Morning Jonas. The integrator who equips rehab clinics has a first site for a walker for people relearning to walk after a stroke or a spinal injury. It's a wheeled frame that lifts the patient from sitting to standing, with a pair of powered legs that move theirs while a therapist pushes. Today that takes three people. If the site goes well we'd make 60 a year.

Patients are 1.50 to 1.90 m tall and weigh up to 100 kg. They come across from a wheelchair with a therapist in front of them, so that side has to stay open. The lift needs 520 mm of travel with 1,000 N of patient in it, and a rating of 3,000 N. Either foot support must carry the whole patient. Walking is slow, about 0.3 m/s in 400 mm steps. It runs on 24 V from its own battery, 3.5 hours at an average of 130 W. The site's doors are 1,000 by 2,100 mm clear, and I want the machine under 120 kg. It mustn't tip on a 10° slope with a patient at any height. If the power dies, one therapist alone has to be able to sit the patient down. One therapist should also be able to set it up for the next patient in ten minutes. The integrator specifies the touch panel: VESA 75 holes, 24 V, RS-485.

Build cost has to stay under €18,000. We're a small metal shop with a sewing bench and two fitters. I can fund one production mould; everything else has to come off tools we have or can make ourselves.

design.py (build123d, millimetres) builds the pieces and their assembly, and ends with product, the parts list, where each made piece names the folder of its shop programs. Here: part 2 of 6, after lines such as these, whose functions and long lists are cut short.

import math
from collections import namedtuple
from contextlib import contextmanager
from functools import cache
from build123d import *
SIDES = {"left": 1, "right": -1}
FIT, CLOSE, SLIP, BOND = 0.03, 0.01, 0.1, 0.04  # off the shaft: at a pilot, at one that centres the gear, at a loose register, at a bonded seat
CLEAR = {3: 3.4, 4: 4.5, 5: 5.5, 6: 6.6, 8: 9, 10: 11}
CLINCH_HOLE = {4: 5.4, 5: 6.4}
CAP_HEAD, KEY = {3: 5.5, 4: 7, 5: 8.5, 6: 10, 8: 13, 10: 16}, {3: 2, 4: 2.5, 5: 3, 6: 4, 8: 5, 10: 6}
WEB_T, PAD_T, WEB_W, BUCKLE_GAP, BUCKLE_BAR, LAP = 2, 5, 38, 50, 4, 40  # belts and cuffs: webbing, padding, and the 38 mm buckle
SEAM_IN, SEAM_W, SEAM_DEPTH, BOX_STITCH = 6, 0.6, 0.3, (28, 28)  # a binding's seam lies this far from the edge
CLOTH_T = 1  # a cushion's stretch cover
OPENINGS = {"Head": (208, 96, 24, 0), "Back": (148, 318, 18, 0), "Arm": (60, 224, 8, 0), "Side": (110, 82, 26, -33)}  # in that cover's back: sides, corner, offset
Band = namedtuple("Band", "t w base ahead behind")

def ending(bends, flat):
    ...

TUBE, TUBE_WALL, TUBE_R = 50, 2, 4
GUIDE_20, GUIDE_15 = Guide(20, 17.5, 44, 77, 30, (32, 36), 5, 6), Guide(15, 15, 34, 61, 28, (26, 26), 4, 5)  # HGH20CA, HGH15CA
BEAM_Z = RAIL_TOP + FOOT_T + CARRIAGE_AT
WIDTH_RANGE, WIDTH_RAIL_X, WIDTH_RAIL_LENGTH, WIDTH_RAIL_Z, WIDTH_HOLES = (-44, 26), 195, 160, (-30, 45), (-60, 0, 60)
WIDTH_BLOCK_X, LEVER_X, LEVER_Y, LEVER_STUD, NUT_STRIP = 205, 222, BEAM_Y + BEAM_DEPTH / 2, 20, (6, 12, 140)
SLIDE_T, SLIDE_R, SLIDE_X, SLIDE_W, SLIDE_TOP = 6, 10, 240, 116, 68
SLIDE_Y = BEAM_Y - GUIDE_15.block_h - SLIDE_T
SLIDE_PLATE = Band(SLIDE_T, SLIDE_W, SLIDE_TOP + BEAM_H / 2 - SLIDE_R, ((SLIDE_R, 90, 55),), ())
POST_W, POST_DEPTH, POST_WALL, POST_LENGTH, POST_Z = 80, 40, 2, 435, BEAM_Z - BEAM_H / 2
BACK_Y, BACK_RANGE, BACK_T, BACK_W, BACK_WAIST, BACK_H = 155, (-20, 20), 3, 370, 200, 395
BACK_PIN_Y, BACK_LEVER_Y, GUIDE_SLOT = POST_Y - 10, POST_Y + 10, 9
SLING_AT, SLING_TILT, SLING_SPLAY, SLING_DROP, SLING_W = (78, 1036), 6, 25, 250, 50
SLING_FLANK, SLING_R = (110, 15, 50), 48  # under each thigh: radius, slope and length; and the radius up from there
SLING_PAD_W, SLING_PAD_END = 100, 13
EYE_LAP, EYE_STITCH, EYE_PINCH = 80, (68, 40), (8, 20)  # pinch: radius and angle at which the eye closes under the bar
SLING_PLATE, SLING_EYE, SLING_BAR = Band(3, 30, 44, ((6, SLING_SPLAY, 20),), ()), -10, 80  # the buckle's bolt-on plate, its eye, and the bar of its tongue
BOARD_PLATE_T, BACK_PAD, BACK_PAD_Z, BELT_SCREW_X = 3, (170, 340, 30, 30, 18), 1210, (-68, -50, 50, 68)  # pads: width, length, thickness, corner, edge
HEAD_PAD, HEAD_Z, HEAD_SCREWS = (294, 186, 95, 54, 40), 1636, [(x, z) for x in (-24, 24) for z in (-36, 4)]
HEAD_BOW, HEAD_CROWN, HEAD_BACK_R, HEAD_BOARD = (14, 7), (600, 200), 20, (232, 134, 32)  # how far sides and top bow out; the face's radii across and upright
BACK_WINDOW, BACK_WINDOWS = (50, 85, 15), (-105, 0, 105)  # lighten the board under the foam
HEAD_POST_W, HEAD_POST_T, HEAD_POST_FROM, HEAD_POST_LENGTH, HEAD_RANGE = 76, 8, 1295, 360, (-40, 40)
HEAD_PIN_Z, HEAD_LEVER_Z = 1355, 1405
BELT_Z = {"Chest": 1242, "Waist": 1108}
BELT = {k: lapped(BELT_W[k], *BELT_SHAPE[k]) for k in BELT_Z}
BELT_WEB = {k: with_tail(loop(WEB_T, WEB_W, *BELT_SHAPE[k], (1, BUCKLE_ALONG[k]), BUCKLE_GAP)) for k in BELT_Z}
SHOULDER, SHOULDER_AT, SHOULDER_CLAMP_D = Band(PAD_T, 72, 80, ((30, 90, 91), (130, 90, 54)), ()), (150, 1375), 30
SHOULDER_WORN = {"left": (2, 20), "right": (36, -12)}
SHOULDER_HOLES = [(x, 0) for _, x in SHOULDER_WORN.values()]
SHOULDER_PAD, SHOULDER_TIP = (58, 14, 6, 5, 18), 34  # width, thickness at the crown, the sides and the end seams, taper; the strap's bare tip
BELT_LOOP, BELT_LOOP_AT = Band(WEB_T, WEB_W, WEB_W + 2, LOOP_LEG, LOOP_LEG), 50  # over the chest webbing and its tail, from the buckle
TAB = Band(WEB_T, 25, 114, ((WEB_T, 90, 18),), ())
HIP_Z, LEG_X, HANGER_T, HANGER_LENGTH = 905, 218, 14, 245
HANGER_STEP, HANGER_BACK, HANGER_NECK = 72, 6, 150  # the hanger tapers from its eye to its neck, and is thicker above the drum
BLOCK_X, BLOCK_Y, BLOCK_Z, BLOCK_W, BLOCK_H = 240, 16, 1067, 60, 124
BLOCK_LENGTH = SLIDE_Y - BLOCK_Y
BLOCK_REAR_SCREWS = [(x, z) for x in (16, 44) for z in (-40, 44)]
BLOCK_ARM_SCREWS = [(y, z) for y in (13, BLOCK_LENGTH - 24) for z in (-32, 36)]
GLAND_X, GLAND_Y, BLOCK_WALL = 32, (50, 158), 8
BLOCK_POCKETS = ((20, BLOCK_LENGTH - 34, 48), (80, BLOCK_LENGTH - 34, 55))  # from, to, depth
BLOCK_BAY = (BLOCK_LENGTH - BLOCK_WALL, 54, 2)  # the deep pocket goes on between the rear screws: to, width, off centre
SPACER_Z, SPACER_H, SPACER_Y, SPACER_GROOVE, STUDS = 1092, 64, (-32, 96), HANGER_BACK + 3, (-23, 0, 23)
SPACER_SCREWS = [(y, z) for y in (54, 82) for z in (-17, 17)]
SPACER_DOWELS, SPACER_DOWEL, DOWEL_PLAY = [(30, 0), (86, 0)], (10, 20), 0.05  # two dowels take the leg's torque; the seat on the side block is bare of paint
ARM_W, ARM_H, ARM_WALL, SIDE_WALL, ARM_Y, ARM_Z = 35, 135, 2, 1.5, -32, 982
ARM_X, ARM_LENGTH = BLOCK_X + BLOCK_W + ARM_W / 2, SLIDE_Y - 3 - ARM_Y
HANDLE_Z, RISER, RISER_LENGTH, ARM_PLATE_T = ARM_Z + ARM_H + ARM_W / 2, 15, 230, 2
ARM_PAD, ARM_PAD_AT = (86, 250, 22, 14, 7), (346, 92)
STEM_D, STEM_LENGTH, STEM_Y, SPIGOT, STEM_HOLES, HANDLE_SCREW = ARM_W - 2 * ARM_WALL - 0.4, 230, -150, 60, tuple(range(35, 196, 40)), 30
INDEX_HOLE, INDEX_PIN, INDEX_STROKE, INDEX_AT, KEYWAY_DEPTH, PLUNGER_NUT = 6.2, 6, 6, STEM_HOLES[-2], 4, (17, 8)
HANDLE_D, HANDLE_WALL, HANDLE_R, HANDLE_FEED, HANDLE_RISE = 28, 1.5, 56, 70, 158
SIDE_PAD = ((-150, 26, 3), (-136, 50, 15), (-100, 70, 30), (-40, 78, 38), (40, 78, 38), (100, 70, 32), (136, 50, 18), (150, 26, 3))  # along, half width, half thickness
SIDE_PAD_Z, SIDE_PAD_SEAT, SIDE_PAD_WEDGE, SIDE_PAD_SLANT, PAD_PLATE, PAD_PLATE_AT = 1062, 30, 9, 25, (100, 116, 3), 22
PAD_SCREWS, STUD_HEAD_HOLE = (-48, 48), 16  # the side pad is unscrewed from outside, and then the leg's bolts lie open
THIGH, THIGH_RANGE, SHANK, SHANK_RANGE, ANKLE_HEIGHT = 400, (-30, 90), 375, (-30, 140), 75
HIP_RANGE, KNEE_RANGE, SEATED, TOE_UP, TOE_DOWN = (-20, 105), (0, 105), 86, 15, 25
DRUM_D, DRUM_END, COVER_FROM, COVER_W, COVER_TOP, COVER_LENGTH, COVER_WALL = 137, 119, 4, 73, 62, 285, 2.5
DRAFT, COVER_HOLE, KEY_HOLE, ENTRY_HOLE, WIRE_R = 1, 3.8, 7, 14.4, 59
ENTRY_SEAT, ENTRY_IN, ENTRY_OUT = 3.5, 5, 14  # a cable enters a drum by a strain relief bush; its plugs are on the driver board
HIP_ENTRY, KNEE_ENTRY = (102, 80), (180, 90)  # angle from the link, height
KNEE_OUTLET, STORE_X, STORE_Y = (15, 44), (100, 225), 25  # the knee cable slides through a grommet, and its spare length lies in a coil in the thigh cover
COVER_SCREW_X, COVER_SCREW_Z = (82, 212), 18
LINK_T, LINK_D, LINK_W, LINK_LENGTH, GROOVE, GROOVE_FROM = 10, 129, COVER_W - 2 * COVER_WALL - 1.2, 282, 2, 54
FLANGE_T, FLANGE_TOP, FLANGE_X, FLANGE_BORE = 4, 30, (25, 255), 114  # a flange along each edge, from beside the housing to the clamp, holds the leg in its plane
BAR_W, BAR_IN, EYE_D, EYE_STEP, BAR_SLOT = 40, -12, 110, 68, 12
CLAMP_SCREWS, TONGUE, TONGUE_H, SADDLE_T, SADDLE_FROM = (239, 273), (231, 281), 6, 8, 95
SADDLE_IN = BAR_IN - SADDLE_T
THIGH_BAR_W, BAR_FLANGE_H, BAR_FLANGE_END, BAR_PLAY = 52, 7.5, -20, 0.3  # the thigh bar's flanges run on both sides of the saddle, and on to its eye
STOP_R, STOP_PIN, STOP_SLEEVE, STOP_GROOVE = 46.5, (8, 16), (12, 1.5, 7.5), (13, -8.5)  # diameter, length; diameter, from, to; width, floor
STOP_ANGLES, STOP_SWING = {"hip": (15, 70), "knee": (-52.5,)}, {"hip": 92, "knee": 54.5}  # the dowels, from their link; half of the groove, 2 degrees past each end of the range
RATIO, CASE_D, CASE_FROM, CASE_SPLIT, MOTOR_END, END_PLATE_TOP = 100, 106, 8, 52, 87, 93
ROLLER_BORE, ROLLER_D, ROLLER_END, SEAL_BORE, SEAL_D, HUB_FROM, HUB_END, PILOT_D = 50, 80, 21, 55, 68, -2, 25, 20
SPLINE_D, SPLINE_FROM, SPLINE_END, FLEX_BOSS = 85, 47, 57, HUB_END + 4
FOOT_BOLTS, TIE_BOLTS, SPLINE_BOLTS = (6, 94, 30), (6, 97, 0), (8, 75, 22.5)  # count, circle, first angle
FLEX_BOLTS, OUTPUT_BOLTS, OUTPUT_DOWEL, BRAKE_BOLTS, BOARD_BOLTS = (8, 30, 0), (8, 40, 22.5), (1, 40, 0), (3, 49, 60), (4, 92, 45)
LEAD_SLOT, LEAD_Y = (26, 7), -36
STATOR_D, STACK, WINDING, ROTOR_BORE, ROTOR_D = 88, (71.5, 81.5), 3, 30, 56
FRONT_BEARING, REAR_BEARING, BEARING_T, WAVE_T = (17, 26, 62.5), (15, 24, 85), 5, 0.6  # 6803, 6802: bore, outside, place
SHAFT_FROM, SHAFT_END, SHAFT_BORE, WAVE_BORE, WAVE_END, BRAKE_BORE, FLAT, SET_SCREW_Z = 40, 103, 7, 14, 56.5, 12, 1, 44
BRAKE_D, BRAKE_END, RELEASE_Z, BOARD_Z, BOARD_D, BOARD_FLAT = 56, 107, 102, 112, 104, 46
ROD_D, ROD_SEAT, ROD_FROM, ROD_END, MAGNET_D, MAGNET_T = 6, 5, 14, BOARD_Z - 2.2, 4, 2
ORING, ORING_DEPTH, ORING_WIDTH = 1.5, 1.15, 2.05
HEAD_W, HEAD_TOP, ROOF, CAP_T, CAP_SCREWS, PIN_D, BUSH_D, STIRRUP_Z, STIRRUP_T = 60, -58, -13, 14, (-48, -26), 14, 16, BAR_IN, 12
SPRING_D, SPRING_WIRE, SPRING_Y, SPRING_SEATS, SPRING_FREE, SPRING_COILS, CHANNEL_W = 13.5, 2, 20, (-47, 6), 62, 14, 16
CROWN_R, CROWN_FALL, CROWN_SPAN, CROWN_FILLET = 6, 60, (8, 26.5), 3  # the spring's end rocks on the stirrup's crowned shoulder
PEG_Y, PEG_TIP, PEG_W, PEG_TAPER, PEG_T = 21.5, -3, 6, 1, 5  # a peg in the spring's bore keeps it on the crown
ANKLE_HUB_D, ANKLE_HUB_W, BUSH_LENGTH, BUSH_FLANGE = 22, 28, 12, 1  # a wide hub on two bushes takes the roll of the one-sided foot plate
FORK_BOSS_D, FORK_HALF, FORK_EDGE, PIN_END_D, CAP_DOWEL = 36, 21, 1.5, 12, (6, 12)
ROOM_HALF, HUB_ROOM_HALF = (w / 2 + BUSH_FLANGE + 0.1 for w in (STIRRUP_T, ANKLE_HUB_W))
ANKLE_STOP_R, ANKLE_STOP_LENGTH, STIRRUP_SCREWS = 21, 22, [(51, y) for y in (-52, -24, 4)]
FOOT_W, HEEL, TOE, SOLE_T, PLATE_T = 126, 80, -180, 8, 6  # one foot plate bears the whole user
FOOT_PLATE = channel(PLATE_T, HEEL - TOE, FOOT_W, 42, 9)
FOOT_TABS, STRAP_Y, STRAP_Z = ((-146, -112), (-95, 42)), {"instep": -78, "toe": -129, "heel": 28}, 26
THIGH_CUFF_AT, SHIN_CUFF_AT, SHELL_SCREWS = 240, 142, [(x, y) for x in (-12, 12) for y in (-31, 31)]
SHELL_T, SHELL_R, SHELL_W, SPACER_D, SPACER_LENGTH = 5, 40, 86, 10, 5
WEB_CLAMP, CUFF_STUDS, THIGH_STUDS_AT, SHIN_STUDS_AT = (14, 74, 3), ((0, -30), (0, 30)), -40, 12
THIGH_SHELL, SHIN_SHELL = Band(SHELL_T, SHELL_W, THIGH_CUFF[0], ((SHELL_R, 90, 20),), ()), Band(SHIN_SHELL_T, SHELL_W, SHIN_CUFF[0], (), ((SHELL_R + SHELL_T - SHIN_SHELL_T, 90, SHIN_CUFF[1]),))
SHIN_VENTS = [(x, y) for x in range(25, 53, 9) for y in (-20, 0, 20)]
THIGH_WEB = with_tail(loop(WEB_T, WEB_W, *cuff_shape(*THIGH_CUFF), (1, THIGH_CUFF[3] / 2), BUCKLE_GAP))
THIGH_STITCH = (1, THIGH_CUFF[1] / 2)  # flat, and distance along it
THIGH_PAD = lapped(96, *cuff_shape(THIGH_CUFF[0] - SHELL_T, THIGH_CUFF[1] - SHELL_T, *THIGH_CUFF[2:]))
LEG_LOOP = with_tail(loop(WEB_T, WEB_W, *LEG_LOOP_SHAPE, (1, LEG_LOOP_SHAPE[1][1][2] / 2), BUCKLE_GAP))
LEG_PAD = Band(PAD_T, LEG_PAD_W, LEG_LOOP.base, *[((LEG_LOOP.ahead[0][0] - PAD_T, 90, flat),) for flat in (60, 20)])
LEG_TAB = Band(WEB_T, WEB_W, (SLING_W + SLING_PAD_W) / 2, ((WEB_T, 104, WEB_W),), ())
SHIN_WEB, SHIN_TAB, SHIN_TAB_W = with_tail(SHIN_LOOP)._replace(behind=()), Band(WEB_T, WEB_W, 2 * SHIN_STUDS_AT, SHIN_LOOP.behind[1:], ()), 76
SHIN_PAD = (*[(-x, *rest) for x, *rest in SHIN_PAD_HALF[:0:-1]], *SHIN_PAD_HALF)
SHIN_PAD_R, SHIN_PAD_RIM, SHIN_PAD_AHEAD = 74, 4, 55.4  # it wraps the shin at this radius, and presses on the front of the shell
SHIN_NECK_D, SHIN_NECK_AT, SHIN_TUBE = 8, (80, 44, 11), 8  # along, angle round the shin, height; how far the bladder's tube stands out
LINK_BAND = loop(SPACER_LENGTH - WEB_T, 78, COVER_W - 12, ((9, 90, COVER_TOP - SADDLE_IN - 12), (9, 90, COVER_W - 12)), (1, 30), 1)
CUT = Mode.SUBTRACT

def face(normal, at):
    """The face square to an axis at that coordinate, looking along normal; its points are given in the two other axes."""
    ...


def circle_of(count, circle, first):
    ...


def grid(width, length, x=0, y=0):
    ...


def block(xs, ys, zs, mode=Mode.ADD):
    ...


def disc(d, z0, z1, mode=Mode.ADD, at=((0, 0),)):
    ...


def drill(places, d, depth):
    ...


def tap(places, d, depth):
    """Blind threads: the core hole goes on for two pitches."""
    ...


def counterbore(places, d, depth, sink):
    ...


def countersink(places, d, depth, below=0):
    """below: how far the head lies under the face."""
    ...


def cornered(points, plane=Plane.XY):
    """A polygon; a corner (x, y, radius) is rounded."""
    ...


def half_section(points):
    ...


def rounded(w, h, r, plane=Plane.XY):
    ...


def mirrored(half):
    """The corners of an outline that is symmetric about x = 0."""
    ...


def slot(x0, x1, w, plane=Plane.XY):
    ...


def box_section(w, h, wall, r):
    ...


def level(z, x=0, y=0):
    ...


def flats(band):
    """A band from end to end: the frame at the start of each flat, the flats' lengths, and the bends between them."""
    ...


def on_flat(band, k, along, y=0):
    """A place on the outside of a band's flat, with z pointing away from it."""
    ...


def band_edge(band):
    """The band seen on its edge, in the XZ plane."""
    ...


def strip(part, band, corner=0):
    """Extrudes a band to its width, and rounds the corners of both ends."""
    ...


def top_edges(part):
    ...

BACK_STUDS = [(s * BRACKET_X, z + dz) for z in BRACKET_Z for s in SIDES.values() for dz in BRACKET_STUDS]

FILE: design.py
BELT_SCREWS = [(x, z) for x in BELT_SCREW_X for z in BELT_Z.values()]
BOARD_NUTS = [(x, z - BACK_PAD_Z) for x, z in BELT_SCREWS]


def shoulder_seat(side):
    """Where a shoulder strap is clamped on the back plate: x up the strap, z forward."""
    s = SIDES[side]
    return Pos(s * SHOULDER_AT[0], BACK_Y, SHOULDER_AT[1]) * Rot(90, 0, 0) * Rot(0, 0, 90 + s * SHOULDER_WORN[side][0])


def make_back_plate():
    half = [(BACK_WAIST / 2, 0, 25), (BACK_WAIST / 2, 260, 30), (BACK_W / 2, 325, 15), (BACK_W / 2 - 12, 385, 20), (60, BACK_H, 30)]
    with BuildPart() as p:
        extrude(cornered(mirrored(half)), BACK_T, dir=(0, 0, 1))
        drill(face("+z", BACK_T)([(x, z - POST_Z) for x, z in BELT_SCREWS]), 6, BACK_T)
        drill(face("+z", BACK_T)([(x, z - POST_Z) for x, z in BACK_STUDS]), 4, BACK_T)
        drill(face("+z", BACK_T)([(s * SHOULDER_AT[0], SHOULDER_AT[1] - POST_Z) for s in SIDES.values()]), CLINCH_HOLE[5], BACK_T)
    return p.part


def make_pad_board(size, nuts, windows=()):
    with BuildPart() as p:
        extrude(rounded(*size), BOARD_PLATE_T)
        for y in windows:
            extrude(rounded(*BACK_WINDOW, level(0, y=y)), BOARD_PLATE_T, mode=CUT)
        drill(face("+z", BOARD_PLATE_T)(nuts), CLINCH_HOLE[5], BOARD_PLATE_T)
    return p.part


def make_back_board():
    return make_pad_board((BACK_PAD[0] - 6, BACK_PAD[1] - 6, BACK_PAD[3] - 3), BOARD_NUTS, BACK_WINDOWS)


def make_head_board():
    return make_pad_board(HEAD_BOARD, HEAD_SCREWS)


def make_head_post():
    with BuildPart() as p:
        extrude(rounded(HEAD_POST_W, HEAD_POST_LENGTH, 10, level(0, y=HEAD_POST_LENGTH / 2)), HEAD_POST_T)
        ends = HEAD_PIN_Z - HEAD_RANGE[1] - CAP_HEAD[5] / 2 - HEAD_POST_FROM, HEAD_LEVER_Z - HEAD_RANGE[0] + 3 - HEAD_POST_FROM
        extrude(slot(*ends, GUIDE_SLOT, Plane.XY.rotated((0, 0, 90))), HEAD_POST_T, mode=CUT)
        drill(face("+z", HEAD_POST_T)([(x, HEAD_Z - HEAD_POST_FROM + z) for x, z in HEAD_SCREWS]), 6, HEAD_POST_T)
    return p.part


# Cushions. Each shape is given that far inside its cloth, and the cover's opening lies on z = 0
def flat_cushion(inset, w, length, t, corner, edge):
    with BuildPart() as p:
        extrude(rounded(w - 2 * inset, length - 2 * inset, corner - inset, level(inset)), t - 2 * inset, taper=3)
        fillet(top_edges(p), edge - inset)
    return p.part


def head_cushion(inset):
    """Bowed on all four sides, and crowned both ways."""
    (w, length, t, corner, edge), (across, upright) = HEAD_PAD, HEAD_CROWN
    x, y = w / 2 - inset, length / 2 - inset
    a, b, c, d = grid(2 * (x - HEAD_BOW[0]), 2 * (y - HEAD_BOW[1]))
    with BuildPart() as p:
        with BuildSketch(level(inset)) as s:
            with BuildLine():
                for points in ((a, (0, -y), c), (c, (x, 0), d), (d, (0, y), b), (b, (-x, 0), a)):
                    ThreePointArc(*points)
            make_face()
            fillet(s.vertices(), corner - inset)
        extrude(amount=t + 1, taper=3)
        with Locations((0, 0, t - across)):
            Torus(across - upright, upright - inset, rotation=(90, 0, 0), mode=Mode.INTERSECT)
        fillet(p.faces().filter_by(GeomType.TORUS).edges(), edge - inset)
        fillet(p.faces().sort_by(Axis.Z)[0].edges(), HEAD_BACK_R - inset)
    return p.part


def pillow(sections, skin, radius=math.inf):
    """Two panels, puffed out inside their seam and grown by skin all round. sections: along x, half width, half thickness; radius: it wraps round a limb."""
    with BuildPart() as p:
        for x, width, thick in sections:
            sag = width * math.tan(math.asin(width / radius) / 2)
            with BuildSketch(Plane.YZ.offset(x + 0.6 * skin * x / sections[-1][0])):
                with BuildLine():
                    ThreePointArc((-width, -sag), (0, thick), (width, -sag))
                    ThreePointArc((width, -sag), (0, -thick), (-width, -sag))
                make_face()
                if skin:
                    offset(amount=skin)
        loft()
    return p.part


SIDE_PAD_FLAT = Rot(0, SIDE_PAD_WEDGE, 0) * Pos(0, 0, -SIDE_PAD_SEAT)


def side_cushion(inset):
    """A pillow with a seam round its middle; the flat on its back makes it a wedge."""
    with BuildPart() as p:
        add(SIDE_PAD_FLAT.inverse() * pillow(SIDE_PAD, CLOTH_T - inset))
        split(bisect_by=level(inset))
    return p.part


def shoulder_cushion(inset):
    """Up the front of its strap, and back over the shoulder along -x: crowned across, and thinned to a seam at both ends."""
    (w, t, side, seam, taper), (radius, _, _), top = SHOULDER_PAD, SHOULDER.ahead[1], SHOULDER.ahead[0][2]
    r, front = radius + SHOULDER.t, SHOULDER.ahead[1][2] - SHOULDER_TIP
    with BuildSketch() as section:
        with BuildLine():
            Polyline((side, -w / 2), (0, -w / 2), (0, w / 2), (side, w / 2))
            ThreePointArc((side, w / 2), (t, 0), (side, -w / 2))
        make_face()
        fillet(section.vertices(), side / 2)
        if inset:
            offset(amount=-inset)
    bend, rear = Axis((-r, 0, front), (0, -1, 0)), -r - top
    outline = [(rear, 0), (seam, 0), (t + 1, taper), (t + 1, front + r + t + 1), (rear + taper, front + r + t + 1), (rear, front + r + seam)]
    with BuildPart() as p:
        extrude(section.sketch, front, dir=(0, 0, 1))
        revolve(Pos(0, 0, front) * section.sketch, bend, 90)
        extrude((Pos(0, 0, front) * section.sketch).rotate(bend, 90), top, dir=(-1, 0, 0))
        with BuildSketch(Plane.XZ):
            Polygon(*outline, align=None)
            if inset:
                offset(amount=-inset)
        extrude(amount=w, both=True, mode=Mode.INTERSECT)
    return p.part


# In the shin pad's pillow: the tip of the neck round the bladder's tube, with z pointing into it
SHIN_NECK = Pos(SHIN_NECK_AT[0], 0, -SHIN_PAD_R) * Rot(SHIN_NECK_AT[1], 0, 0) * Pos(0, 0, SHIN_PAD_R + SHIN_NECK_AT[2]) * Rot(180, 0, 0)


def shin_cushion(inset):
    with BuildPart() as p:
        add(SHIN_NECK.inverse() * pillow(SHIN_PAD, SHIN_PAD_RIM - inset, SHIN_PAD_R))
        disc(SHIN_NECK_D - 2 * inset, inset, SHIN_NECK_AT[2])
    return p.part


CUSHIONS = {"Head": head_cushion, "Back": lambda inset: flat_cushion(inset, *BACK_PAD), "Arm": lambda inset: flat_cushion(inset, *ARM_PAD),
            "Side": side_cushion, "Shoulder": shoulder_cushion, "Shin": shin_cushion}


@cache
def make_padding(kind):
    return CUSHIONS[kind](CLOTH_T)


def cover_opening(kind):
    """Inside the hem on a cushion's back; a cover without a hem is open at its end."""
    if kind in OPENINGS:
        *size, x = OPENINGS[kind]
        return rounded(*size, level(CLOTH_T, x)).face()
    return make_padding(kind).faces().filter_by(GeomType.PLANE).sort_by(Axis.Z)[0]


def make_cloth_cover(kind):
    """Its sewn panels are drawn as one"""
    with BuildPart() as p:
        add(CUSHIONS[kind](0))
        add(make_padding(kind), mode=CUT)
        extrude(cover_opening(kind), CLOTH_T, dir=(0, 0, -1), mode=CUT)
    return p.part


# Harness and cuffs. A band and its binding are drawn as one, with the stitching as a fine groove
def make_band(band, corner, holes=(), d=6):
    with BuildPart() as p:
        strip(p, band, corner)
        if holes:
            drill(face("+z", band.t)(holes), d, band.t)
    return p.part


def make_padded(band, corner, holes=(), d=6):
    """A padded band, with the seam of its binding along both edges."""
    outer = lambda bends: tuple((radius + band.t - SEAM_DEPTH, angle, flat) for radius, angle, flat in bends)
    seam = band_edge(band._replace(t=SEAM_DEPTH, ahead=outer(band.ahead), behind=outer(band.behind)))
    with BuildPart() as p:
        add(make_band(band, corner, holes, d))
        for s in (-1, 1):
            extrude(Pos(0, s * (band.w / 2 - SEAM_IN), 0) * seam, SEAM_W / 2, both=True, mode=CUT)
    return p.part


def make_belt(kind):
    return make_padded(BELT[kind], 20, [(x, 0) for x in BELT_SCREW_X])


def make_belt_webbing(kind):
    return make_band(BELT_WEB[kind], 0, [(x, 0) for x in BELT_SCREW_X])


def make_belt_loop():
    return make_band(BELT_LOOP, 0)


def make_shoulder_strap():
    return make_padded(SHOULDER, 28, SHOULDER_HOLES)


def make_strap_clamp():
    with BuildPart() as p:
        disc(SHOULDER_CLAMP_D, 0, BACK_T)
        drill(face("+z", BACK_T)([(0, 0)]), 6, BACK_T)
    return p.part


def make_shoulder_tab():
    return make_band(TAB, 0)


IN_SLING = Pos(0, *SLING_AT) * Rot(SLING_TILT, 0, 0)
SLING_TONGUE = Pos(-SLING_EYE, 0, 0) * flats(SLING_PLATE)[0][-1]  # in a buckle, whose origin is its eye: x down the sling, z toward the user


def sling_eye():
    """Up the user's side of the sling, round the bar, and down the far side."""
    radius, angle = EYE_PINCH
    turn, swing = math.radians(angle), 2 * radius + WEB_T
    slant = (BUCKLE_BAR - WEB_T - swing * (1 - math.cos(turn))) / math.sin(turn)
    neck = BUCKLE_BAR + swing * math.sin(turn) + slant * math.cos(turn)
    return Band(WEB_T, SLING_W, EYE_LAP + neck, ((BUCKLE_BAR / 2, 180, BUCKLE_BAR), (radius, angle, slant), (radius, -angle, EYE_LAP)), ())


def seat_webbing():
    """From its flat under the seat, up each flank and into the eye."""
    end = (SLING_TONGUE * Pos(SLING_BAR + EYE.base - EYE_LAP, 0, BUCKLE_BAR - WEB_T)).position
    corner, splay = (SLING_R, 90 - SLING_SPLAY - SLING_FLANK[1]), math.radians(SLING_SPLAY)
    start = flats(Band(WEB_T, SLING_W, 0, (SLING_FLANK, (*corner, 0)), ()))[0][-1].position
    rise = (SLING_DROP - end.X - start.Z) / math.cos(splay)
    side = SLING_FLANK, (*corner, rise)
    return Band(WEB_T, SLING_W, 2 * (BLOCK_X - end.Z - start.X - rise * math.sin(splay)), side, side)


EYE = sling_eye()
SEAT_WEB = seat_webbing()
EYE_STRAP = EYE._replace(ahead=(*ending(EYE.ahead, SEAT_WEB.ahead[-1][2]), (SLING_R + WEB_T, SEAT_WEB.ahead[-1][1], SLING_FLANK[2])))  # its far leg runs on under the flank, and bears the leg loop
EYE_STITCHES = [(k, EYE_LAP / 2) for k in (0, -2)]
SEAT_PAD_SIDE = ending([(r - PAD_T, *rest) for r, *rest in SEAT_WEB.ahead], SLING_PAD_END)
SEAT_PAD = Band(PAD_T, SLING_PAD_W, SEAT_WEB.base, SEAT_PAD_SIDE, SEAT_PAD_SIDE)
LEG_TAB_STITCHES = [(0, SLING_W / 2), (1, WEB_W / 2)]


def make_stitched(band, size, places):
    """Webbing with a box stitch, and both its diagonals, at each place (flat, distance along it)."""
    length, width = size
    with BuildPart() as p:
        strip(p, band)
        with BuildSketch(*[Plane(on_flat(band, *at)) for at in places]):
            Rectangle(length + SEAM_W, width + SEAM_W)
            Rectangle(length - SEAM_W, width - SEAM_W, mode=CUT)
            for s in (-1, 1):
                Rectangle(math.hypot(*size), SEAM_W, rotation=s * math.degrees(math.atan2(width, length)))
        extrude(amount=-SEAM_DEPTH, mode=CUT)
    return p.part


def make_sling_eye():
    return make_stitched(EYE_STRAP, EYE_STITCH, EYE_STITCHES)


def make_leg_tab():
    return make_stitched(LEG_TAB, BOX_STITCH, LEG_TAB_STITCHES)


def make_leg_loop():
    return make_band(LEG_LOOP, 0)


def make_leg_pad():
    return make_padded(LEG_PAD, 12)


def make_seat_webbing():
    return make_band(SEAT_WEB, 0)


def make_seat_pad():
    return make_padded(SEAT_PAD, 12)


THIGH_STUDS = Pos(THIGH_STUDS_AT, 0, 0) * Rot(180, 0, 0)  # the middle of a webbing clamp, on the outside of its shell
SHIN_STUDS = on_flat(SHIN_SHELL, 0, SHIN_STUDS_AT)


def make_shell(band, studs, vents=()):
    with BuildPart() as p:
        strip(p, band, 4)
        countersink(face("+z", band.t)(SHELL_SCREWS), 5, band.t + 1, band.t - SHELL_T)
        countersink([studs * at for at in face("-z", -band.t)(CUFF_STUDS)], 4, band.t + 1, band.t - SHELL_T)
        if vents:
            drill([on_flat(band, 0, *at) for at in vents], 4, band.t)
    return p.part


def make_thigh_shell():
    return make_shell(THIGH_SHELL, THIGH_STUDS)


def make_webbing_clamp():
    with BuildPart() as p:
        extrude(rounded(*WEB_CLAMP[:2], 5), WEB_CLAMP[2])
        drill(face("+z", WEB_CLAMP[2])(CUFF_STUDS), CLEAR[4], WEB_CLAMP[2])
    return p.part


def make_thigh_pad():
    return make_padded(THIGH_PAD, 14)


def make_thigh_webbing():
    """A box stitch holds it on the front of the pad."""
    return make_stitched(THIGH_WEB, BOX_STITCH, [THIGH_STITCH])


def make_shin_shell():
    return make_shell(SHIN_SHELL, SHIN_STUDS, SHIN_VENTS)


def make_tapered(band, wide, bends, holes, d):
    """Webbing that is wide through so many bends, and narrows to the buckle's width on the flat after them."""
    head = band._replace(w=wide, ahead=band.ahead[:bends])
    length = head.ahead[-1][2]
    with BuildPart() as p:
        strip(p, head)
        for s in (-1, 1):
            wedge = [(1, s * wide / 2), (length, s * wide / 2), (length, s * band.w / 2), (length - 1, s * band.w / 2)]
            extrude(cornered(wedge, Plane(on_flat(head, -1, 0))), 2 * band.t, both=True, mode=CUT)
        strip(p, band)
        drill(face("+z", band.t)(holes), d, band.t)
    return p.part


def make_shin_strap():
    return make_tapered(SHIN_WEB, SHELL_W, 2, SHELL_SCREWS, SPACER_D + 0.5)


def make_shin_tab():
    return make_tapered(SHIN_TAB, SHIN_TAB_W, 1, CUFF_STUDS, CLEAR[4])

def make_link_band():
    return make_padded(LINK_BAND, 3, SHELL_SCREWS, SPACER_D + 0.5)


# Pelvis sides. These pieces have x to the rear and z outward; s = -1 gives the right one, the left one's mirror image.
def handed(part, s):
    with BuildPart() as p:
        add(part if s > 0 else part.mirror(Plane.XZ))
    return p.part


SLIDE_MID = BEAM_Z + SLIDE_TOP - SLIDE_PLATE.base / 2
SLIDE_BLOCK_SCREWS = [at for z in WIDTH_RAIL_Z for at in grid(*GUIDE_15.grid, WIDTH_BLOCK_X, BEAM_Z + z)]


def make_slide_plate(s):
    """Its x runs down, its y inward and its z to the rear. The slot in the flange takes the clamp lever, and its ends stop the slide."""
    spots = lambda points: face("+z", SLIDE_T)([(SLIDE_MID - z, SLIDE_X - x) for x, z in points])
    with BuildPart() as p:
        strip(p, SLIDE_PLATE, 4)
        drill(spots(SLIDE_BLOCK_SCREWS), 5, SLIDE_T)
        drill(spots([(BLOCK_X + x, BLOCK_Z + z) for x, z in BLOCK_REAR_SCREWS]), CLEAR[8], SLIDE_T)
        flange = Plane((SLIDE_PLATE.base / 2 + SLIDE_R, SLIDE_X - LEVER_X, LEVER_Y - SLIDE_Y), x_dir=(0, 1, 0), z_dir=(1, 0, 0))
        extrude(slot(WIDTH_RANGE[0] - 3, WIDTH_RANGE[1] + 3, 7, flange), SLIDE_T, mode=CUT)
    return handed(p.part, s)


def on_side_block(points):
    """Places on its inner face, given as on the hanger block."""
    return face("-z", 0)([(y - BLOCK_Y, SPACER_Z - BLOCK_Z + z) for y, z in points])


def make_side_block(s):
    with BuildPart() as p:
        extrude(rounded(BLOCK_LENGTH, BLOCK_H, 3, level(0, x=BLOCK_LENGTH / 2)), BLOCK_W)
        for start, end, depth in BLOCK_POCKETS:  # lighten the block, and take the leg cable from gland to gland
            extrude(rounded(end - start, BLOCK_H - 2 * BLOCK_WALL, 12, level(BLOCK_W, x=(start + end) / 2)), -depth, mode=CUT)
        extrude(rounded(80, BLOCK_BAY[1], 12, level(BLOCK_W, BLOCK_BAY[0] - 40, BLOCK_BAY[2])), -depth, mode=CUT)
        tap(face("+z", BLOCK_W)(BLOCK_ARM_SCREWS), 6, 13)
        drill(on_side_block(SPACER_SCREWS + [(SLING_AT[0], SLING_AT[1] - SPACER_Z)]), 8, 12)
        drill(on_side_block(SPACER_DOWELS), SPACER_DOWEL[0], 12)
        tap(face("+x", BLOCK_LENGTH)([(z, x) for x, z in BLOCK_REAR_SCREWS]), 8, 18)
        drill(face("-y", -BLOCK_H / 2)([(y, GLAND_X) for y in GLAND_Y]), 16, BLOCK_WALL)
        drill(face("+y", BLOCK_H / 2)([(GLAND_Y[0], GLAND_X)]), 16, BLOCK_WALL)
        drill(face("-x", 0)([(40, BLOCK_W - 8), (54, BLOCK_W - 8)]), 3.5, 6)
    return handed(p.part, s)


SPACER_T = BLOCK_X - LEG_X - HUB_FROM - HANGER_BACK + SPACER_GROOVE


def make_hanger_block():
    with BuildPart() as p:
        extrude(rounded(SPACER_Y[1] - SPACER_Y[0], SPACER_H, 4, level(0, x=sum(SPACER_Y) / 2)), SPACER_T)
        block((-BAR_W / 2, BAR_W / 2), (-SPACER_H, SPACER_H), (0, SPACER_GROOVE), CUT)
        drill(face("+z", SPACER_T)([(0, y) for y in STUDS]), CLEAR[8], SPACER_T)
        counterbore(face("-z", 0)(SPACER_SCREWS), 8, SPACER_T, 9)
        drill(face("+z", SPACER_T)(SPACER_DOWELS), SPACER_DOWEL[0] + DOWEL_PLAY, SPACER_DOWEL[1] / 2 + 1)
    return p.part


def make_pad_plate():
    with BuildPart() as p:
        extrude(rounded(*PAD_PLATE[:2], 15, level(0, x=PAD_PLATE_AT)), PAD_PLATE[2] / 2, both=True)
        drill(face("+z", PAD_PLATE[2] / 2)([(0, y) for y in STUDS]), STUD_HEAD_HOLE, PAD_PLATE[2])
        drill(face("+z", PAD_PLATE[2] / 2)([(0, y) for y in PAD_SCREWS]), CLINCH_HOLE[5], PAD_PLATE[2])
    return p.part


ARM_HOLES = [(ARM_Z + ARM_H / 2 - BLOCK_Z - z, BLOCK_Y + y - ARM_Y) for y, z in BLOCK_ARM_SCREWS]


def make_side_arm(s):
    """Its z runs to the rear and its x outward; its y runs down on the left one and up on the right one."""
    with BuildPart() as p:
        extrude(box_section(ARM_W, ARM_H, SIDE_WALL, TUBE_R), ARM_LENGTH)
        holes = [(s * y, z) for y, z in ARM_HOLES]
        drill(face("-x", -ARM_W / 2)(holes), 7, SIDE_WALL + 1)
        drill(face("+x", ARM_W / 2)(holes), 12, SIDE_WALL + 1)
    return p.part


def make_arm_tube():
    with BuildPart() as p:
        extrude(box_section(ARM_W, ARM_W, ARM_WALL, 3), ARM_LENGTH)
        drill(face("+x", ARM_W / 2)([(0, STEM_Y + INDEX_AT - ARM_Y)]), CLEAR[10], ARM_WALL)
    return p.part


def make_arm_riser():
    with BuildPart() as p:
        extrude(box_section(RISER, RISER, 1.5, 2), RISER_LENGTH / 2, both=True)
    return p.part


def make_arm_plate():
    with BuildPart() as p:
        extrude(rounded(*ARM_PAD[:2], ARM_PAD[3]), ARM_PLATE_T)
    return p.part


STEM = [(0, -SPIGOT), (HANDLE_D / 2 - HANDLE_WALL - 0.15, -SPIGOT, 1), (HANDLE_D / 2 - HANDLE_WALL - 0.15, 0), (STEM_D / 2, 0, 0.5), (STEM_D / 2, STEM_LENGTH, 1), (0, STEM_LENGTH)]


def make_handle_stem():
    with BuildPart() as p:
        revolve(half_section(STEM), Axis.Z)
        keyway = Plane((KEYWAY_DEPTH - STEM_D / 2, 0, 0), x_dir=(0, 0, 1), z_dir=(-1, 0, 0))
        extrude(slot(STEM_HOLES[0] - INDEX_HOLE / 2, STEM_HOLES[-1] + INDEX_HOLE / 2, INDEX_HOLE, keyway), KEYWAY_DEPTH, mode=CUT)
        drill(face("+x", STEM_D / 2)([(0, z) for z in STEM_HOLES]), INDEX_HOLE, STEM_D)
        drill(face("+x", STEM_D / 2)([(0, -HANDLE_SCREW)]), 6, STEM_D)
    return p.part


def make_handle():
    with BuildPart() as p:
        with BuildLine(Plane.YZ) as path:
            FilletPolyline((0, 0), (-HANDLE_FEED - HANDLE_R, 0), (-HANDLE_FEED - HANDLE_R, HANDLE_R + HANDLE_RISE), radius=HANDLE_R)
        with BuildSketch(Plane.XZ):
            Circle(HANDLE_D / 2)
            Circle(HANDLE_D / 2 - HANDLE_WALL, mode=CUT)
        sweep(path=path.line)
        drill(face("+x", HANDLE_D / 2)([(-HANDLE_SCREW, 0)]), CLEAR[6], HANDLE_D)
    return p.part


# Links
def keyhole(d, w, x0, x1, corner, blend, plane):
    """A disc at the origin with a bar from it to x0 or x1, blended where they meet."""
    tip = x0 + x1
    with BuildSketch() as s:
        Circle(d / 2)
        with Locations((tip / 2, 0)):
            Rectangle(x1 - x0, w)
        fillet([v for v in s.vertices() if abs(v.X - tip) < 0.01], corner)
        fillet([v for v in s.vertices() if abs(math.hypot(v.X, v.Y) - d / 2) < 0.01 and abs(abs(v.Y) - w / 2) < 0.01], blend)
    return plane * s.sketch


def stop_spots(angles):
    return [circle_of(1, 2 * STOP_R, a)[0] for a in angles]


def cover_screws(half):
    return [at for normal, y in (("+y", half), ("-y", -half)) for at in face(normal, y)([(x, COVER_SCREW_Z) for x in COVER_SCREW_X])]


def make_link_plate():
    """One plate for all four joints: it has the stop holes of hip and knee, for either side."""
    stops = sorted({s * a for s in (-1, 1) for angles in STOP_ANGLES.values() for a in angles})
    outline = keyhole(LINK_D, LINK_W, 0, LINK_LENGTH, 9, 8, Plane.XY)
    with BuildPart() as p:
        extrude(outline, LINK_T)
        with BuildSketch(level(LINK_T)):
            add(outline)
            Circle(FLANGE_BORE / 2, mode=CUT)
            with Locations((sum(FLANGE_X) / 2, 0)):
                Rectangle(FLANGE_X[1] - FLANGE_X[0], LINK_D, mode=Mode.INTERSECT)
                Rectangle(LINK_LENGTH, LINK_W - 2 * FLANGE_T, mode=CUT)
        extrude(amount=FLANGE_TOP - LINK_T)
        disc(CASE_D, CASE_FROM, LINK_T, CUT)
        disc(SEAL_D, 0, LINK_T, CUT)
        chamfer([e for e in p.edges().filter_by(GeomType.CIRCLE) if (round(2 * e.radius), round(e.center().Z)) in ((SEAL_D, 0), (CASE_D, LINK_T))], 0.4)
        extrude(rounded(LINK_LENGTH, BAR_W, 6, level(0, x=GROOVE_FROM + LINK_LENGTH / 2)), GROOVE, mode=CUT)
        countersink(face("-z", 0)(circle_of(*FOOT_BOLTS)), 5, LINK_T)
        drill(face("+z", LINK_T)(stop_spots(stops)), STOP_PIN[0], LINK_T)
        drill(cover_screws(LINK_W / 2), 3, FLANGE_T)
        drill(face("+z", LINK_T)([(x, 0) for x in CLAMP_SCREWS]), CLEAR[6], LINK_T)
    return p.part


def stop_groove(swing):
    with BuildSketch() as s:
        SlotArc(CenterArc((0, 0), STOP_R, -swing, 2 * swing, mode=Mode.PRIVATE), STOP_GROOVE[0])
    return level(STOP_GROOVE[1]) * s.sketch


def output_holes(inner, swing):
    """The face for a drive's hub: pilot, dowel, eight screws, and the groove for the stops."""
    extrude(stop_groove(swing), HUB_FROM - STOP_GROOVE[1], dir=(0, 0, 1), mode=CUT)
    disc(PILOT_D, inner, HUB_FROM, CUT)
    counterbore(face("-z", inner)(circle_of(*OUTPUT_BOLTS)), 5, HUB_FROM - inner, HUB_FROM - inner - 4.5)
    drill(face("+z", HUB_FROM)(circle_of(*OUTPUT_DOWEL)), 4, HUB_FROM - inner)


def make_hanger():
    inner, back, half = HUB_FROM - HANGER_T, HUB_FROM + HANGER_BACK, BAR_W / 2 - FIT
    tangent = Vector(-EYE_D / 2, 0).rotate(Axis.Z, -math.degrees(math.atan2(half, HANGER_NECK) + math.acos(EYE_D / 2 / math.hypot(half, HANGER_NECK))))
    side = [(tangent.X, tangent.Y), (-HANGER_NECK, half, 30), (-HANGER_LENGTH, half, 7)]
    with BuildPart() as p:
        with BuildSketch(level(inner)):
            add(cornered(side + [(x, -y, *r) for x, y, *r in side[::-1]]))
            Circle(EYE_D / 2)
        extrude(amount=back - inner)
        block((-HANGER_STEP, EYE_D), (-EYE_D, EYE_D), (HUB_FROM, back), CUT)
        output_holes(inner, STOP_SWING["hip"])
        drill(face("+z", back)([(HIP_Z - SPACER_Z + z, 0) for z in STUDS]), CLEAR[8], back - inner)
        drill(face("+z", back)([(HIP_Z - SPACER_Z + z, 0) for z in PAD_SCREWS]), CLEAR[5], back - inner)
    return p.part


def bar_slot(length, travel):
    """The slot of a sliding bar: its ends meet the saddle's tongue at both ends of the travel."""
    return TONGUE[0] - length - travel[1], TONGUE[1] - length - travel[0]


def make_thigh_bar():
    ends = bar_slot(THIGH, THIGH_RANGE)
    tip = ends[0] - 10
    with BuildPart() as p:
        extrude(keyhole(EYE_D, THIGH_BAR_W, tip, 0, 7, 6, level(BAR_IN)), -BAR_PLAY - BAR_IN)
        extrude(rounded(-tip, BAR_W - 0.08, 7, level(-BAR_PLAY, x=tip / 2)), BAR_PLAY + GROOVE)
        block((-EYE_STEP, EYE_D), (-EYE_D, EYE_D), (HUB_FROM, GROOVE), CUT)
        for s in (-1, 1):
            block((tip + 7, BAR_FLANGE_END), (s * (BAR_W / 2 + BAR_PLAY), s * THIGH_BAR_W / 2), (BAR_IN - BAR_FLANGE_H, BAR_IN))
        extrude(slot(*ends, BAR_SLOT, level(BAR_IN)), GROOVE - BAR_IN, mode=CUT)
        output_holes(BAR_IN, STOP_SWING["knee"])
    return p.part


def ankle_head(plane, bar=0):
    """The outline of the ankle joint, with a bar of that length above it."""
    with BuildSketch() as s:
        neck = [(HEAD_TOP, BAR_W / 2 - 0.04, 4.5), (-bar, BAR_W / 2 - 0.04, 7)] if bar else []
        half = [(0, HEAD_W / 2), (HEAD_TOP, HEAD_W / 2, 5), *neck]
        add(cornered(half + [(x, -y, *r) for x, y, *r in half[::-1]]))
        Circle(HEAD_W / 2)
    return plane * s.sketch


def fork_half(plane):
    """One half of the ankle: the boss for the pin, the room for the stirrup and its hub, and both spring channels; plane is the stirrup's middle, facing that half."""
    on = lambda z: [plane.offset(z).location]
    revolve(plane * half_section([(0, 0), (FORK_BOSS_D / 2, 0), (FORK_BOSS_D / 2, FORK_HALF, FORK_EDGE), (0, FORK_HALF)]), Axis.Z)
    extrude(cornered([(ROOF, -HEAD_W), (HEAD_W, -HEAD_W), (HEAD_W, HEAD_W), (ROOF, HEAD_W)], plane.offset(-4)), 4 + ROOM_HALF, dir=plane.z_dir, mode=CUT)
    for y in (-SPRING_Y, SPRING_Y):
        outline = [(x, y + k * CHANNEL_W / 2, 2.1) for x, k in ((SPRING_SEATS[0], -1), (10, -1), (10, 1), (SPRING_SEATS[0], 1))]
        extrude(cornered(outline, plane.offset(-4)), 4 + ROOM_HALF, dir=plane.z_dir, mode=CUT)
    drill(on(HUB_ROOM_HALF - 0.5), ANKLE_HUB_D + 2, HUB_ROOM_HALF)
    drill(on(FORK_HALF), PIN_END_D, FORK_HALF)


CAP_DOWEL_AT = [(sum(CAP_SCREWS) / 2, 0)]


def make_shank_bar():
    ends = bar_slot(SHANK, SHANK_RANGE)
    with BuildPart() as p:
        extrude(ankle_head(level(BAR_IN), 5 - ends[0]), GROOVE - BAR_IN, dir=(0, 0, 1))
        extrude(slot(*ends, BAR_SLOT, level(BAR_IN)), GROOVE - BAR_IN, mode=CUT)
        fork_half(level(STIRRUP_Z))
        drill(face("+z", GROOVE)([(x, 0) for x in CAP_SCREWS]), 5, GROOVE - BAR_IN)
        drill(face("-z", STIRRUP_Z)([(ANKLE_STOP_R, 0)]), 6, ANKLE_STOP_LENGTH / 2)  # blind in both halves, so that the dowel can't work out
        drill(face("-z", STIRRUP_Z)(CAP_DOWEL_AT), CAP_DOWEL[0], CAP_DOWEL[1] / 2)
    return p.part


def make_ankle_cap():
    with BuildPart() as p:
        extrude(ankle_head(level(BAR_IN)), CAP_T, dir=(0, 0, -1))
        fork_half(Plane((0, 0, STIRRUP_Z), x_dir=(1, 0, 0), z_dir=(0, 0, -1)))
        drill(face("+z", STIRRUP_Z)([(ANKLE_STOP_R, 0)]), 6 + DOWEL_PLAY, ANKLE_STOP_LENGTH / 2 + 0.3)
        drill(face("+z", STIRRUP_Z)(CAP_DOWEL_AT), CAP_DOWEL[0] + DOWEL_PLAY, CAP_DOWEL[1] / 2 + 1)
        counterbore(face("-z", BAR_IN - CAP_T)([(x, 0) for x in CAP_SCREWS]), 5, CAP_T, 5.5)
    return p.part


def make_stirrup():
    """Its x runs down to the foot plate and its y to the heel. The spring stands on the shoulder, round the peg; the stop dowel runs in the arc slot."""
    ridge = Vector(SPRING_SEATS[1], SPRING_Y).rotate(Axis.Z, TOE_UP)
    flank = lambda y: (ridge.X + (y - ridge.Y) * math.tan(math.radians(CROWN_FALL * (y > ridge.Y) - TOE_UP)), y)
    inner, outer = PEG_Y - PEG_W / 2, PEG_Y + PEG_W / 2
    with BuildPart() as p:
        with BuildSketch() as outline:
            add(cornered([(0, 0), flank(CROWN_SPAN[0]), (ridge.X, ridge.Y, CROWN_R), flank(CROWN_SPAN[1]),
                          (22, 23, 15), (40, 14, 12), (66, 14, 5), (66, -63, 5), (38, -63, 10), (8, -16, 10)]))
            Circle(ANKLE_HUB_D / 2)
            for side, radius in ((-1, 5.1), (1, CROWN_FILLET)):
                fillet([v for v in outline.vertices() if abs(math.hypot(v.X, v.Y) - ANKLE_HUB_D / 2) < 0.01 and v.X > 0 and side * v.Y > 1], radius)
            SlotArc(CenterArc((0, 0), ANKLE_STOP_R, 0.5 - TOE_DOWN, TOE_UP + TOE_DOWN - 1, mode=Mode.PRIVATE), 6.4, mode=CUT)
        extrude(amount=STIRRUP_T / 2, both=True)
        extrude(cornered([flank(inner - CROWN_FILLET), (*flank(inner), CROWN_FILLET), (PEG_TIP, inner + PEG_TAPER, 1.5), (PEG_TIP, outer - PEG_TAPER, 1.5),
                          (*flank(outer), 5.1), flank(CROWN_SPAN[1])]), PEG_T / 2, both=True)
        disc(ANKLE_HUB_D, -ANKLE_HUB_W / 2, ANKLE_HUB_W / 2)
        drill(face("+z", ANKLE_HUB_W / 2)([(0, 0)]), BUSH_D, ANKLE_HUB_W)
        drill(face("+z", STIRRUP_T / 2)(STIRRUP_SCREWS), 8, STIRRUP_T)
    return p.part


# The pin's shoulders keep it in the fork. Its upper end is pressed into the shank bar, and the cap slips over the other
PIN_JOURNAL, PIN_ENDS, PIN_SHOULDER = PIN_D - FIT, (PIN_END_D - FIT, PIN_END_D + FIT), (0.2 - HUB_ROOM_HALF, HUB_ROOM_HALF)
ANKLE_PIN = [(0, -FORK_HALF), (PIN_ENDS[0] / 2, -FORK_HALF, 0.5), (PIN_ENDS[0] / 2, PIN_SHOULDER[0]), *[(PIN_JOURNAL / 2, z, 0.3) for z in PIN_SHOULDER],
             (PIN_ENDS[1] / 2, PIN_SHOULDER[1]), (PIN_ENDS[1] / 2, FORK_HALF, 0.5), (0, FORK_HALF)]


def make_ankle_pin():
    with BuildPart() as p:
        revolve(half_section(ANKLE_PIN), Axis.Z)
    return p.part


def make_toe_spring():
    with BuildPart() as p:
        disc(SPRING_D, 0, SPRING_SEATS[1] - SPRING_SEATS[0])
        disc(SPRING_D - 2 * SPRING_WIRE, 0, SPRING_SEATS[1] - SPRING_SEATS[0], CUT)
    return p.part


def make_saddle():
    with BuildPart() as p:
        extrude(rounded(LINK_LENGTH - SADDLE_FROM, BAR_W, 6, level(SADDLE_IN, x=(LINK_LENGTH + SADDLE_FROM) / 2)), SADDLE_T)
        extrude(slot(*TONGUE, BAR_SLOT - 0.2, level(BAR_IN)), TONGUE_H)
        drill(face("-z", SADDLE_IN)([(x, 0) for x in CLAMP_SCREWS]), 6, SADDLE_T + TONGUE_H)
        drill(face("-z", SADDLE_IN)([(at + x, y) for at in (THIGH_CUFF_AT, SHIN_CUFF_AT) for y, x in SHELL_SCREWS]), 5, SADDLE_T)
    return p.part


def on_wall(at_rim, angle, z):
    """A place on the cover's drafted skin, above a point of its rim, with z pointing outward at that angle."""
    return Pos(*at_rim, COVER_FROM) * Rot(0, 0, angle) * Rot(0, -DRAFT, 0) * Pos(0, 0, z - COVER_FROM) * Rot(0, 90, 0)


def on_drum(angle, z):
    return on_wall(circle_of(1, DRUM_D, angle)[0], angle, z)


@cache
def cover_body(inset, start):
    """Drum and link cover as one body, that far inside the skin."""
    within = lambda z: inset + (z - COVER_FROM) * math.tan(math.radians(DRAFT))
    r, w, top, end = lambda z: DRUM_D / 2 - within(z), COVER_W / 2 - within(start), COVER_TOP - inset, COVER_LENGTH - within(start)
    with BuildPart() as p:
        block((0, end), (-w, w), (start, top))
        draft([f for f in p.faces().filter_by(Axis.Z, reverse=True) if f.center().X > 0], level(start), DRAFT)
        fillet([e for e in p.edges() if e.center().X > end - 2 and start + 1 < e.center().Z < top - 1], 12 - inset)
        fillet([e for e in top_edges(p) if e.center().X > 5], 7 - inset)
        revolve(cornered([(0, start), (r(start), start), (r(DRUM_END - inset), DRUM_END - inset, 9 - inset), (0, DRUM_END - inset)], Plane.XZ), Axis.Z, 360)
        seam = [e for e in p.edges() if abs(math.hypot((m := e @ 0.5).X, m.Y) - r(m.Z)) < 0.01 and m.X > 0 and start + 1 < m.Z < top + 0.1 and abs(m.Y) < w + 0.1
                and (abs(m.Y) > 1 or m.Z > top - 0.1)]
        fillet(seam, 3 + inset)
    return p.part


COVER_SEAT = COVER_W / 2 - (COVER_SCREW_Z - 3 - COVER_FROM) * math.tan(math.radians(DRAFT))
COVER_SCREWS = cover_screws(COVER_SEAT)
END_PORTS, KNEE_PORT = {s: on_wall((COVER_LENGTH, -s * KNEE_OUTLET[0]), 0, KNEE_OUTLET[1]) for s in SIDES.values()}, on_drum(*KNEE_ENTRY)
HIP_PORTS = {s: on_drum(s * HIP_ENTRY[0], HIP_ENTRY[1]) for s in SIDES.values()}


@cache
def cover_room():
    """The inside of a cover, with a flat at each place where a bush or a grommet may sit."""
    with BuildPart() as p:
        add(cover_body(COVER_WALL, COVER_FROM - 1))
        with Locations(*[at * Pos(12, 0, -ENTRY_SEAT) for at in (KNEE_PORT, *END_PORTS.values(), *HIP_PORTS.values())]):
            Box(60, 32, 5, align=(Align.MAX, Align.CENTER, Align.MIN), mode=CUT)
    return p.part


def make_cover(ports):
    with BuildPart() as p:
        add(cover_body(0, COVER_FROM))
        add(cover_room(), mode=CUT)
        drill(COVER_SCREWS, COVER_HOLE, COVER_WALL + 1)
        drill(face("+z", COVER_TOP)([(x, 0) for x in CLAMP_SCREWS]), KEY_HOLE, COVER_WALL + 2)  # for the key that sets the length
        drill([on_drum(0, RELEASE_Z)], KEY_HOLE, COVER_WALL + 1)  # under the drum, for a screwdriver on the brake's service release
        drill(ports, ENTRY_HOLE, ENTRY_SEAT + 0.5)
    return p.part


def make_thigh_cover():
    return make_cover([*HIP_PORTS.values(), *END_PORTS.values()])


def make_shank_cover():
    return make_cover([KNEE_PORT])


# Drive
CLAMP_GAP = 0.3  # under the housing and under the hub, so that their screws clamp the bearing's rings at every limit of size
CASE_FOOT = CASE_FROM + CLAMP_GAP
GEAR_HOUSING = [(ROLLER_D / 2 + ORING_WIDTH, CASE_FOOT), (CASE_D / 2 - SLIP / 2, CASE_FOOT, 0.4), (CASE_D / 2 - SLIP / 2, 26), (43, 26), (43, 37), (CASE_D / 2 - SLIP / 2, 37),
                (CASE_D / 2 - SLIP / 2, CASE_SPLIT, 0.4), (SPLINE_D / 2, CASE_SPLIT, 0.4), (SPLINE_D / 2, SPLINE_FROM), (33, SPLINE_FROM), (33, ROLLER_END + 2), (36, ROLLER_END + 2),
                (36, ROLLER_END), (ROLLER_D / 2, ROLLER_END), (ROLLER_D / 2, CASE_FROM + ORING_DEPTH, 0.3), (ROLLER_D / 2 + ORING_WIDTH, CASE_FROM + ORING_DEPTH)]
MOTOR_HOUSING = [(SPLINE_D / 2 + ORING_WIDTH, CASE_SPLIT), (CASE_D / 2, CASE_SPLIT, 0.4), (CASE_D / 2, MOTOR_END, 0.4), (STATOR_D / 2, MOTOR_END, 0.4), (STATOR_D / 2, STACK[0]),
                 (STATOR_D / 2 - 1, STACK[0]), (STATOR_D / 2 - 1, FRONT_BEARING[2] + BEARING_T), (FRONT_BEARING[1] / 2, FRONT_BEARING[2] + BEARING_T, 0.3), (FRONT_BEARING[1] / 2, FRONT_BEARING[2]),
                 (11.5, FRONT_BEARING[2]), (11.5, FRONT_BEARING[2] - 1.2), (SPLINE_D / 2, FRONT_BEARING[2] - 1.2), (SPLINE_D / 2, CASE_SPLIT + ORING_DEPTH, 0.3),
                 (SPLINE_D / 2 + ORING_WIDTH, CASE_SPLIT + ORING_DEPTH)]
END_PLATE = [(REAR_BEARING[1] / 2, REAR_BEARING[2], 0.3), (STATOR_D / 2 - FIT / 2, REAR_BEARING[2], 0.4), (STATOR_D / 2 - FIT / 2, MOTOR_END), (CASE_D / 2, MOTOR_END, 0.4),
             (CASE_D / 2, END_PLATE_TOP, 0.4), (10, END_PLATE_TOP), (10, REAR_BEARING[2] + BEARING_T + WAVE_T), (REAR_BEARING[1] / 2, REAR_BEARING[2] + BEARING_T + WAVE_T)]
HUB = [(0, HUB_FROM - 3), (PILOT_D / 2 - FIT / 2, HUB_FROM - 3, 0.5), (PILOT_D / 2 - FIT / 2, HUB_FROM + CLAMP_GAP), (ROLLER_BORE / 2, HUB_FROM + CLAMP_GAP, 0.5), (ROLLER_BORE / 2, ROLLER_END, 0.3), (28.5, ROLLER_END),
       (28.5, HUB_END, 0.4), (PILOT_D / 2 - CLOSE / 2, HUB_END), (PILOT_D / 2 - CLOSE / 2, HUB_END + 3, 0.5), (0, HUB_END + 3)]
CLAMP_RING = [(ROLLER_BORE / 2 + 0.02, HUB_FROM, 0.3), (SEAL_BORE / 2, HUB_FROM, 0.3), (SEAL_BORE / 2, CASE_FROM, 0.6), (ROLLER_BORE / 2 + 0.02, CASE_FROM, 0.3)]
SHAFT = [(SHAFT_BORE / 2, SHAFT_FROM), (WAVE_BORE / 2 - CLOSE / 2, SHAFT_FROM, 0.4), (WAVE_BORE / 2 - CLOSE / 2, WAVE_END), (FRONT_BEARING[0] / 2, WAVE_END, 0.4), (FRONT_BEARING[0] / 2, FRONT_BEARING[2] + BEARING_T),
         (9.7, FRONT_BEARING[2] + BEARING_T), (9.7, STACK[0] - 2), (17, STACK[0] - 2), (17, STACK[0]), (ROTOR_BORE / 2 - BOND / 2, STACK[0]), (ROTOR_BORE / 2 - BOND / 2, STACK[1], 0.4),
         (8.7, STACK[1]), (8.7, REAR_BEARING[2]), (REAR_BEARING[0] / 2, REAR_BEARING[2]), (REAR_BEARING[0] / 2, END_PLATE_TOP - 1, 0.4), (BRAKE_BORE / 2 - BOND / 2, END_PLATE_TOP - 1),
         (BRAKE_BORE / 2 - BOND / 2, SHAFT_END, 0.3), (SHAFT_BORE / 2, SHAFT_END)]
ROD = [(0, ROD_FROM), (ROD_SEAT / 2 - BOND / 2, ROD_FROM, 0.4), (ROD_SEAT / 2 - BOND / 2, HUB_END + 3), (ROD_D / 2, HUB_END + 3), (ROD_D / 2, ROD_END), (0, ROD_END)]


def make_gear_housing():
    with BuildPart() as p:
        revolve(half_section(GEAR_HOUSING), Axis.Z)
        tap(face("-z", CASE_FOOT)(circle_of(*FOOT_BOLTS)), 5, 10.5)
        tap(face("+z", SPLINE_FROM)(circle_of(*SPLINE_BOLTS)), 4, 8)
        tap(face("+z", CASE_SPLIT)(circle_of(*TIE_BOLTS)), 4, 10.5)
    return p.part


def make_motor_housing():
    with BuildPart() as p:
        revolve(half_section(MOTOR_HOUSING), Axis.Z)
        drill(face("+z", MOTOR_END)(circle_of(*TIE_BOLTS)), CLEAR[4], MOTOR_END - CASE_SPLIT)
    return p.part


def make_end_plate():
    top, thickness = face("+z", END_PLATE_TOP), END_PLATE_TOP - REAR_BEARING[2]
    with BuildPart() as p:
        revolve(half_section(END_PLATE), Axis.Z)
        drill(top(circle_of(*TIE_BOLTS)), CLEAR[4], thickness)
        drill(top(circle_of(*BRAKE_BOLTS) + circle_of(*BOARD_BOLTS)), 3, thickness)
        extrude(slot(-LEAD_SLOT[0] / 2, LEAD_SLOT[0] / 2, LEAD_SLOT[1], level(END_PLATE_TOP, y=LEAD_Y)), -thickness, mode=CUT)
    return p.part


def make_output_hub():
    with BuildPart() as p:
        revolve(half_section(HUB), Axis.Z)
        drill(face("+z", HUB_END + 3)([(0, 0)]), ROD_SEAT, HUB_END + 4 - ROD_FROM)
        tap(face("+z", HUB_END)(circle_of(*FLEX_BOLTS)), 6, 14)
        tap(face("-z", HUB_FROM + CLAMP_GAP)(circle_of(*OUTPUT_BOLTS)), 5, 9.5)
        drill(face("-z", HUB_FROM)(circle_of(*OUTPUT_DOWEL)), 4, 6)
    return p.part


def make_clamp_ring():
    with BuildPart() as p:
        revolve(half_section(CLAMP_RING), Axis.Z)
    return p.part


def make_rotor_shaft():
    with BuildPart() as p:
        revolve(half_section(SHAFT), Axis.Z)
        block((WAVE_BORE / 2 - FLAT, WAVE_BORE), (-8, 8), (SHAFT_FROM, SET_SCREW_Z + 4), CUT)
        block((BRAKE_BORE / 2 - FLAT, BRAKE_BORE), (-8, 8), (END_PLATE_TOP, SHAFT_END), CUT)
    return p.part


def make_sensor_rod():
    with BuildPart() as p:
        revolve(half_section(ROD), Axis.Z)
        drill(face("+z", ROD_END)([(0, 0)]), MAGNET_D + 0.05, MAGNET_T)
    return p.part


# Feet
def foot_outline(plane):
    half = FOOT_PLATE.base / 2
    return cornered([(-half, TOE, 30), (half, TOE, 30), (half, HEEL, 34), (-half, HEEL, 34)], plane)


STIRRUP_HOLES = [(y, ANKLE_HEIGHT + PLATE_T - x) for x, y in STIRRUP_SCREWS]


def make_foot_plate():
    with BuildPart() as p:
        extrude(foot_outline(Plane.XY), PLATE_T)
        for y0, y1 in FOOT_TABS:
            extrude(Pos(0, y0, 0) * band_edge(FOOT_PLATE), y1 - y0, dir=(0, 1, 0))
        fillet(p.edges().filter_by(Axis.X).group_by(Axis.Z)[-1], 6)
        drill(face("+x", FOOT_W / 2)([(y, STRAP_Z) for y in STRAP_Y.values()]), CLEAR[4], FOOT_W)
        drill(face("+x", FOOT_W / 2)(STIRRUP_HOLES), CLEAR[8], FOOT_W)
    return p.part


def make_sole():
    with BuildPart() as p:
        extrude(foot_outline(Plane.XY), SOLE_T)
    return p.part


# Bought parts, drawn simply
SCREW_KINDS = {"Cap screw": "ISO4762", "Button screw": "ISO7380", "Countersunk screw": "ISO10642", "Set screw": "ISO4026"}


def make_turned(*outline, holes=()):
    """A round bought part; holes: (places, diameter, depth)."""
    with BuildPart() as p:
        revolve(half_section(list(outline)), Axis.Z)
        for hole in holes:
            drill(*hole)
    return p.part


def make_ring(bore, d, z0, z1, holes=()):
    return make_turned((bore / 2, z0), (d / 2, z0), (d / 2, z1), (bore / 2, z1), holes=holes)


def screw_parts(name):
    """Kind and size; thread lock is a pre-applied patch on a screw of the same standard."""
    return name.removeprefix("Thread lock ").capitalize().rsplit(" m", 1)
